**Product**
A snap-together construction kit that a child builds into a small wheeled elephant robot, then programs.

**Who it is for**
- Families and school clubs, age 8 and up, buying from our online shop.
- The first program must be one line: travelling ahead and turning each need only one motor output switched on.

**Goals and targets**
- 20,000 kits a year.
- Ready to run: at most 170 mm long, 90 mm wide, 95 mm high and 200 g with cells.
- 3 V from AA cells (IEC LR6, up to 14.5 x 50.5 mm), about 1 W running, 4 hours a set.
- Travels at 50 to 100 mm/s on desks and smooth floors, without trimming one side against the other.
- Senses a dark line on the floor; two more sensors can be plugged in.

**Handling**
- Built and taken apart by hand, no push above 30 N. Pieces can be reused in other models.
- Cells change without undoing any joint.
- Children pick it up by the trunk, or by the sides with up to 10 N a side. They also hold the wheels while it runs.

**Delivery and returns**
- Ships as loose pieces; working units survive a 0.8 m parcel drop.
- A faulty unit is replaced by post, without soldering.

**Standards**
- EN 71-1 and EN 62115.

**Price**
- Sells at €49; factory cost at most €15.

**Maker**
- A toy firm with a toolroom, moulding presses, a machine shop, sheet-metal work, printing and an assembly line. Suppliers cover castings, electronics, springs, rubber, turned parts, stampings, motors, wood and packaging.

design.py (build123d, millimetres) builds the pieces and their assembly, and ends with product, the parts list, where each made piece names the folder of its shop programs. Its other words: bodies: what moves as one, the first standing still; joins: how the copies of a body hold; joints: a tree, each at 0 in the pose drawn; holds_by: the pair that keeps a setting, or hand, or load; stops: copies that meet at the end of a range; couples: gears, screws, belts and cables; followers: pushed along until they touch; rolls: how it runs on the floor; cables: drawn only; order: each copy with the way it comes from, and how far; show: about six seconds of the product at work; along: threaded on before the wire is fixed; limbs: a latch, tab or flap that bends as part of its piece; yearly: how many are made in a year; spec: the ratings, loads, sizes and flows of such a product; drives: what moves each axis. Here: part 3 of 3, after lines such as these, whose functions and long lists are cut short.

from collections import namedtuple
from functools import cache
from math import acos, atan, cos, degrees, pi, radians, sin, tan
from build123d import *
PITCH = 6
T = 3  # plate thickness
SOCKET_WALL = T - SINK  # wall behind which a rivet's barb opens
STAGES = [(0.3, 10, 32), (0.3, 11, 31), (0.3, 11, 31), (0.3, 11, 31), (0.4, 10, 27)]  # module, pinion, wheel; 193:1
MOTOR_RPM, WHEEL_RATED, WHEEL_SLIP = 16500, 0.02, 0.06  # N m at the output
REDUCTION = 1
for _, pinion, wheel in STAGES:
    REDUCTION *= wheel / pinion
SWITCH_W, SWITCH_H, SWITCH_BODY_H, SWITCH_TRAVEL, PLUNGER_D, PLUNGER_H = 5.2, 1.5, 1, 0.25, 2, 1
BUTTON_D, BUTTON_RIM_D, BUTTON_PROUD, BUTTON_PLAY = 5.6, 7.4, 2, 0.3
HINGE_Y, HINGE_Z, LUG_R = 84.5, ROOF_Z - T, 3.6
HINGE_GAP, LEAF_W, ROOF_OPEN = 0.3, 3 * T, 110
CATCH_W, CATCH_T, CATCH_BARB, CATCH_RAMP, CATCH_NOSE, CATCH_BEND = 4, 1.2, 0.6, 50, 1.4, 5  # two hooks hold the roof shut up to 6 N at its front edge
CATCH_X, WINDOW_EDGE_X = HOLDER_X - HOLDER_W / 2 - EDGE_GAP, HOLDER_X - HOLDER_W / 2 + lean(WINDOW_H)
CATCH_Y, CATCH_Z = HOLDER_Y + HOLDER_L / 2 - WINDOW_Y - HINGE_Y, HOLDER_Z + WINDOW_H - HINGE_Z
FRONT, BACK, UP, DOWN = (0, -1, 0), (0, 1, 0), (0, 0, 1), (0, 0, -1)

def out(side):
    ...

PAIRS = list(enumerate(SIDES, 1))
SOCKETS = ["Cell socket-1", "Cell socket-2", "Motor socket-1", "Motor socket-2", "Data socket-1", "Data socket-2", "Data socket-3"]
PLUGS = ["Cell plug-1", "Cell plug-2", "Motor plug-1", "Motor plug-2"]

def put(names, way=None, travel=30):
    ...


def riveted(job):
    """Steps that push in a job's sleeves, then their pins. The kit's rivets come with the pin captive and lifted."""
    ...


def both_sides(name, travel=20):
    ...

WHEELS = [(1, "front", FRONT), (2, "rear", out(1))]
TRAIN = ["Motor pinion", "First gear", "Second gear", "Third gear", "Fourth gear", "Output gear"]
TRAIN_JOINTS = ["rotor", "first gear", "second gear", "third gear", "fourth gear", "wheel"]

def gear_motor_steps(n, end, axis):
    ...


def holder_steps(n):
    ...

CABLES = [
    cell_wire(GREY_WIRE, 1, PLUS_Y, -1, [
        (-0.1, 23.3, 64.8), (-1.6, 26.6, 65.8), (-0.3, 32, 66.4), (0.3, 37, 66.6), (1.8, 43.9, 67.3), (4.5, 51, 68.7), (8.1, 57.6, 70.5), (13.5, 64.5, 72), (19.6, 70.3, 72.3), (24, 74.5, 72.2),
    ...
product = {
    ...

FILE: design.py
    "limbs": [{"name": f"hook {n}", "of": "Hinge leaf-1", "box": [[side * T - SOCKET_WALL, CATCH_Y - T, -2 * PITCH], [side * T + SOCKET_WALL, CATCH_Y + T, 0]],
               "at": [side * (CATCH_X - CATCH_T / 2), HINGE_Y + CATCH_Y, HINGE_Z], "axis": [0, side, 0], "range": [0, CATCH_BEND]} for n, side in PAIRS],
    "stops": [{"joint": "roof", "at": 0, "between": ["Hinge leaf-1", "Cell holder-1"]}, {"joint": "roof", "at": ROOF_OPEN, "between": ["Spine-1", "Hinge post-1"]},
              {"joint": "button", "at": -BUTTON_PLAY, "between": ["Start button-1", "Controller lid-1"]}, {"joint": "plunger", "at": SWITCH_TRAVEL, "between": ["Switch plunger-1", "Start switch-1"]}],
    "followers": [{"joint": "plunger", "between": ["Switch plunger-1", "Start button-1"], "toward": -1},  # the switch's dome returns the plunger; the button floats in its play
                  *[{"joint": f"hook {n}", "between": [f"hook {n}", f"Cell holder-{n}"], "toward": -1} for n, _ in PAIRS]],
    "couples": [{"follows": f"{end} {TRAIN_JOINTS[k]}", "drive": f"{end} {TRAIN_JOINTS[k + 1]}", "ratio": -STAGES[k][2] / STAGES[k][1],
                 "between": [f"{TRAIN[k]}-{n}", f"{TRAIN[k + 1]}-{n}"]} for n, end, _ in WHEELS for k in reversed(range(5))],
    "drives": [{"joint": f"{end} wheel", "by": [f"DC motor-{n}", f"Motor shaft-{n}"], "rated": WHEEL_RATED, "peak": WHEEL_SLIP,
                "speed": round(MOTOR_RPM * 6 / REDUCTION), "brake": False} for n, end, _ in WHEELS],  # free speed; the peak is the greased clutch's slip
    "rolls": {"along": [0, -1, 0], "wheels": [["rear wheel", "Pulley-2", "Pulley-3"]], "driven_by": "rear wheel"},
    # Rail +3V: two LR6 cells, put in series on the board (2 A sockets J1 and J2, a 26 AWG wire to each contact); 3 V, 0.35 A running, 1.2 A with both motors stalled,
    #   behind a 1.1 A resettable fuse, with a second one in the link between the cells and a Schottky diode against reversed cells. It feeds the ATmega88PA and both bridges.
    # Rail SENSE: +3V through MOSFET Q2, 70 mA, off in sleep. It feeds the three infrared floor sensors, the microphone (all on the board, to ADC pins) and sockets J5 and J7.
    #   MOSFET Q12 switches the emitters alone, so that a reading with them off takes out the room's light.
    # Front motor: MOSFET bridge Q4 to Q7 (4 A), socket J3 (1 A), twin lead, 0.6 A stalled. Rear motor: bridge Q8 to Q11, socket J4, twin lead, 0.6 A stalled.
    # Start button, on the board, at INT0: one press starts; the next shorts both motors through their bridges and puts the controller to sleep.
    # Buzzer and lamp sit on port pins; J6 takes the programming lead. The robot has no brakes and no encoders.
    "cables": CABLES,
    "order": [
        gear_motor_steps(*WHEELS[1]), put("@rear gear motor"),
        put("Motor mount-1", FRONT), *riveted("mount"), put("Bulkhead-1", BACK), *riveted("bulkhead"),
        {"group": "controller", "steps": [  # built on its lid, which holds the button and whose dowels set board and case
            put("Controller lid-1"), put("Start button-1", FRONT),
            {"group": "board", "steps": [put("Controller board-1"), put(["Start switch-1", "Switch plunger-1"], BACK, 10), put(SOCKETS, BACK, 10)]},
            put("@board", FRONT), put("Controller case-1", FRONT), put([f"Case screw-{k}" for k in range(5, 9)], BACK, 12)]},
        put("@controller", BACK), *riveted("controller"),
        *[put(f"{name}-{k}", out(side), 15) for k, side in ((2, 1), (3, -1)) for name in ("Pulley", "Horn pin")],
        {"group": "decks", "steps": [
            put("Deck-1"), put("Holder deck-1", UP), holder_steps(1), put("@holder 1", UP), holder_steps(2), put("@holder 2", UP), *riveted("holders"),
            gear_motor_steps(*WHEELS[0]), put("@front gear motor", DOWN), *riveted("front motor"),
            {"group": "front wheel", "steps": [put("Pulley-1"), put("Tyre-1", FRONT, 10)]}, put("@front wheel", FRONT), put("Horn pin-1", FRONT, 15),
            put("Neck bracket-1", UP), put("Chest bracket-1", FRONT), *riveted("neck"), *both_sides("Flank bracket"), *riveted("flank brackets")]},
        {"put": ["@decks"], "path": [[0, -3.2, 0], [0, 0, 60]]}, *riveted("deck"),
        put("Chest plate-1", FRONT), *riveted("chest"), put("Chest strip-1", FRONT), *riveted("chest strip"), *both_sides("Front leg"), *riveted("front legs"),
        {"group": "head", "steps": [
            put("Hood-1"), put(["Neck plate-1", "Neck plate-2"], BACK, 35), *riveted("cheeks"), put("Face bracket-1", FRONT), *riveted("face bracket"),
            put("Face backing-1", FRONT), put("Face plate-1", FRONT), *riveted("face"), put(["Eye bush-1", "Eye bush-2"], FRONT), *riveted("eyes"),
            put("Face backing-2", DOWN), put("Trunk angle-1", FRONT), *riveted("trunk root"), put("Trunk angle-2", DOWN), *riveted("trunk lap"),
            put("Trunk end-1", FRONT), *riveted("trunk end"), *both_sides("Ear bracket"), *riveted("ear brackets"), put(["Ear-1", "Ear-2"], FRONT), *riveted("ears")]},
        *both_sides("Splice plate"), *riveted("splice"), put("@head", UP, 80), *riveted("head"),
        *both_sides("Rear leg"), *riveted("rear legs"), *both_sides("Flank"), *both_sides("Tie plate"), *riveted("ties"), *riveted("flanks"), *riveted("flank fronts"),
        put(["AA cell-1", "AA cell-2"], UP),
        {"group": "roof", "steps": [put("Spine-1"), put("Roof plate-1", DOWN), put("Roof plate-2", DOWN), put("Hinge leaf-1", DOWN), *riveted("roof"),
                                    put("Hinge post-1", DOWN, 15), *riveted("hinge")]},
        put("@roof", UP, 50), *riveted("hinge post"), put(["Rear guard-1", "Rear guard-2"], BACK), *riveted("guards"), put(PLUGS, BACK, 10),
    ],
    "show": [
        {"move": {"button": SWITCH_TRAVEL}, "seconds": 0.2}, {"move": {"button": 0}, "seconds": 0.2},
        {"move": {"rear wheel": 720}, "seconds": 1.6, "steady": True}, {"move": {"front wheel": 360}, "seconds": 1, "steady": True},
        {"move": {"front wheel": 0}, "seconds": 1, "steady": True}, {"move": {"rear wheel": 0}, "seconds": 1.6, "steady": True},
        {"move": {"roof": ROOF_OPEN}, "seconds": 0.8}, {"move": {"roof": 0}, "seconds": 0.8},
    ],
    "spec": {"grams": 179, "size": [81, None, 83], "volts": 3, "watts": 1, "run_hours": 4, "use": "toy"},
}
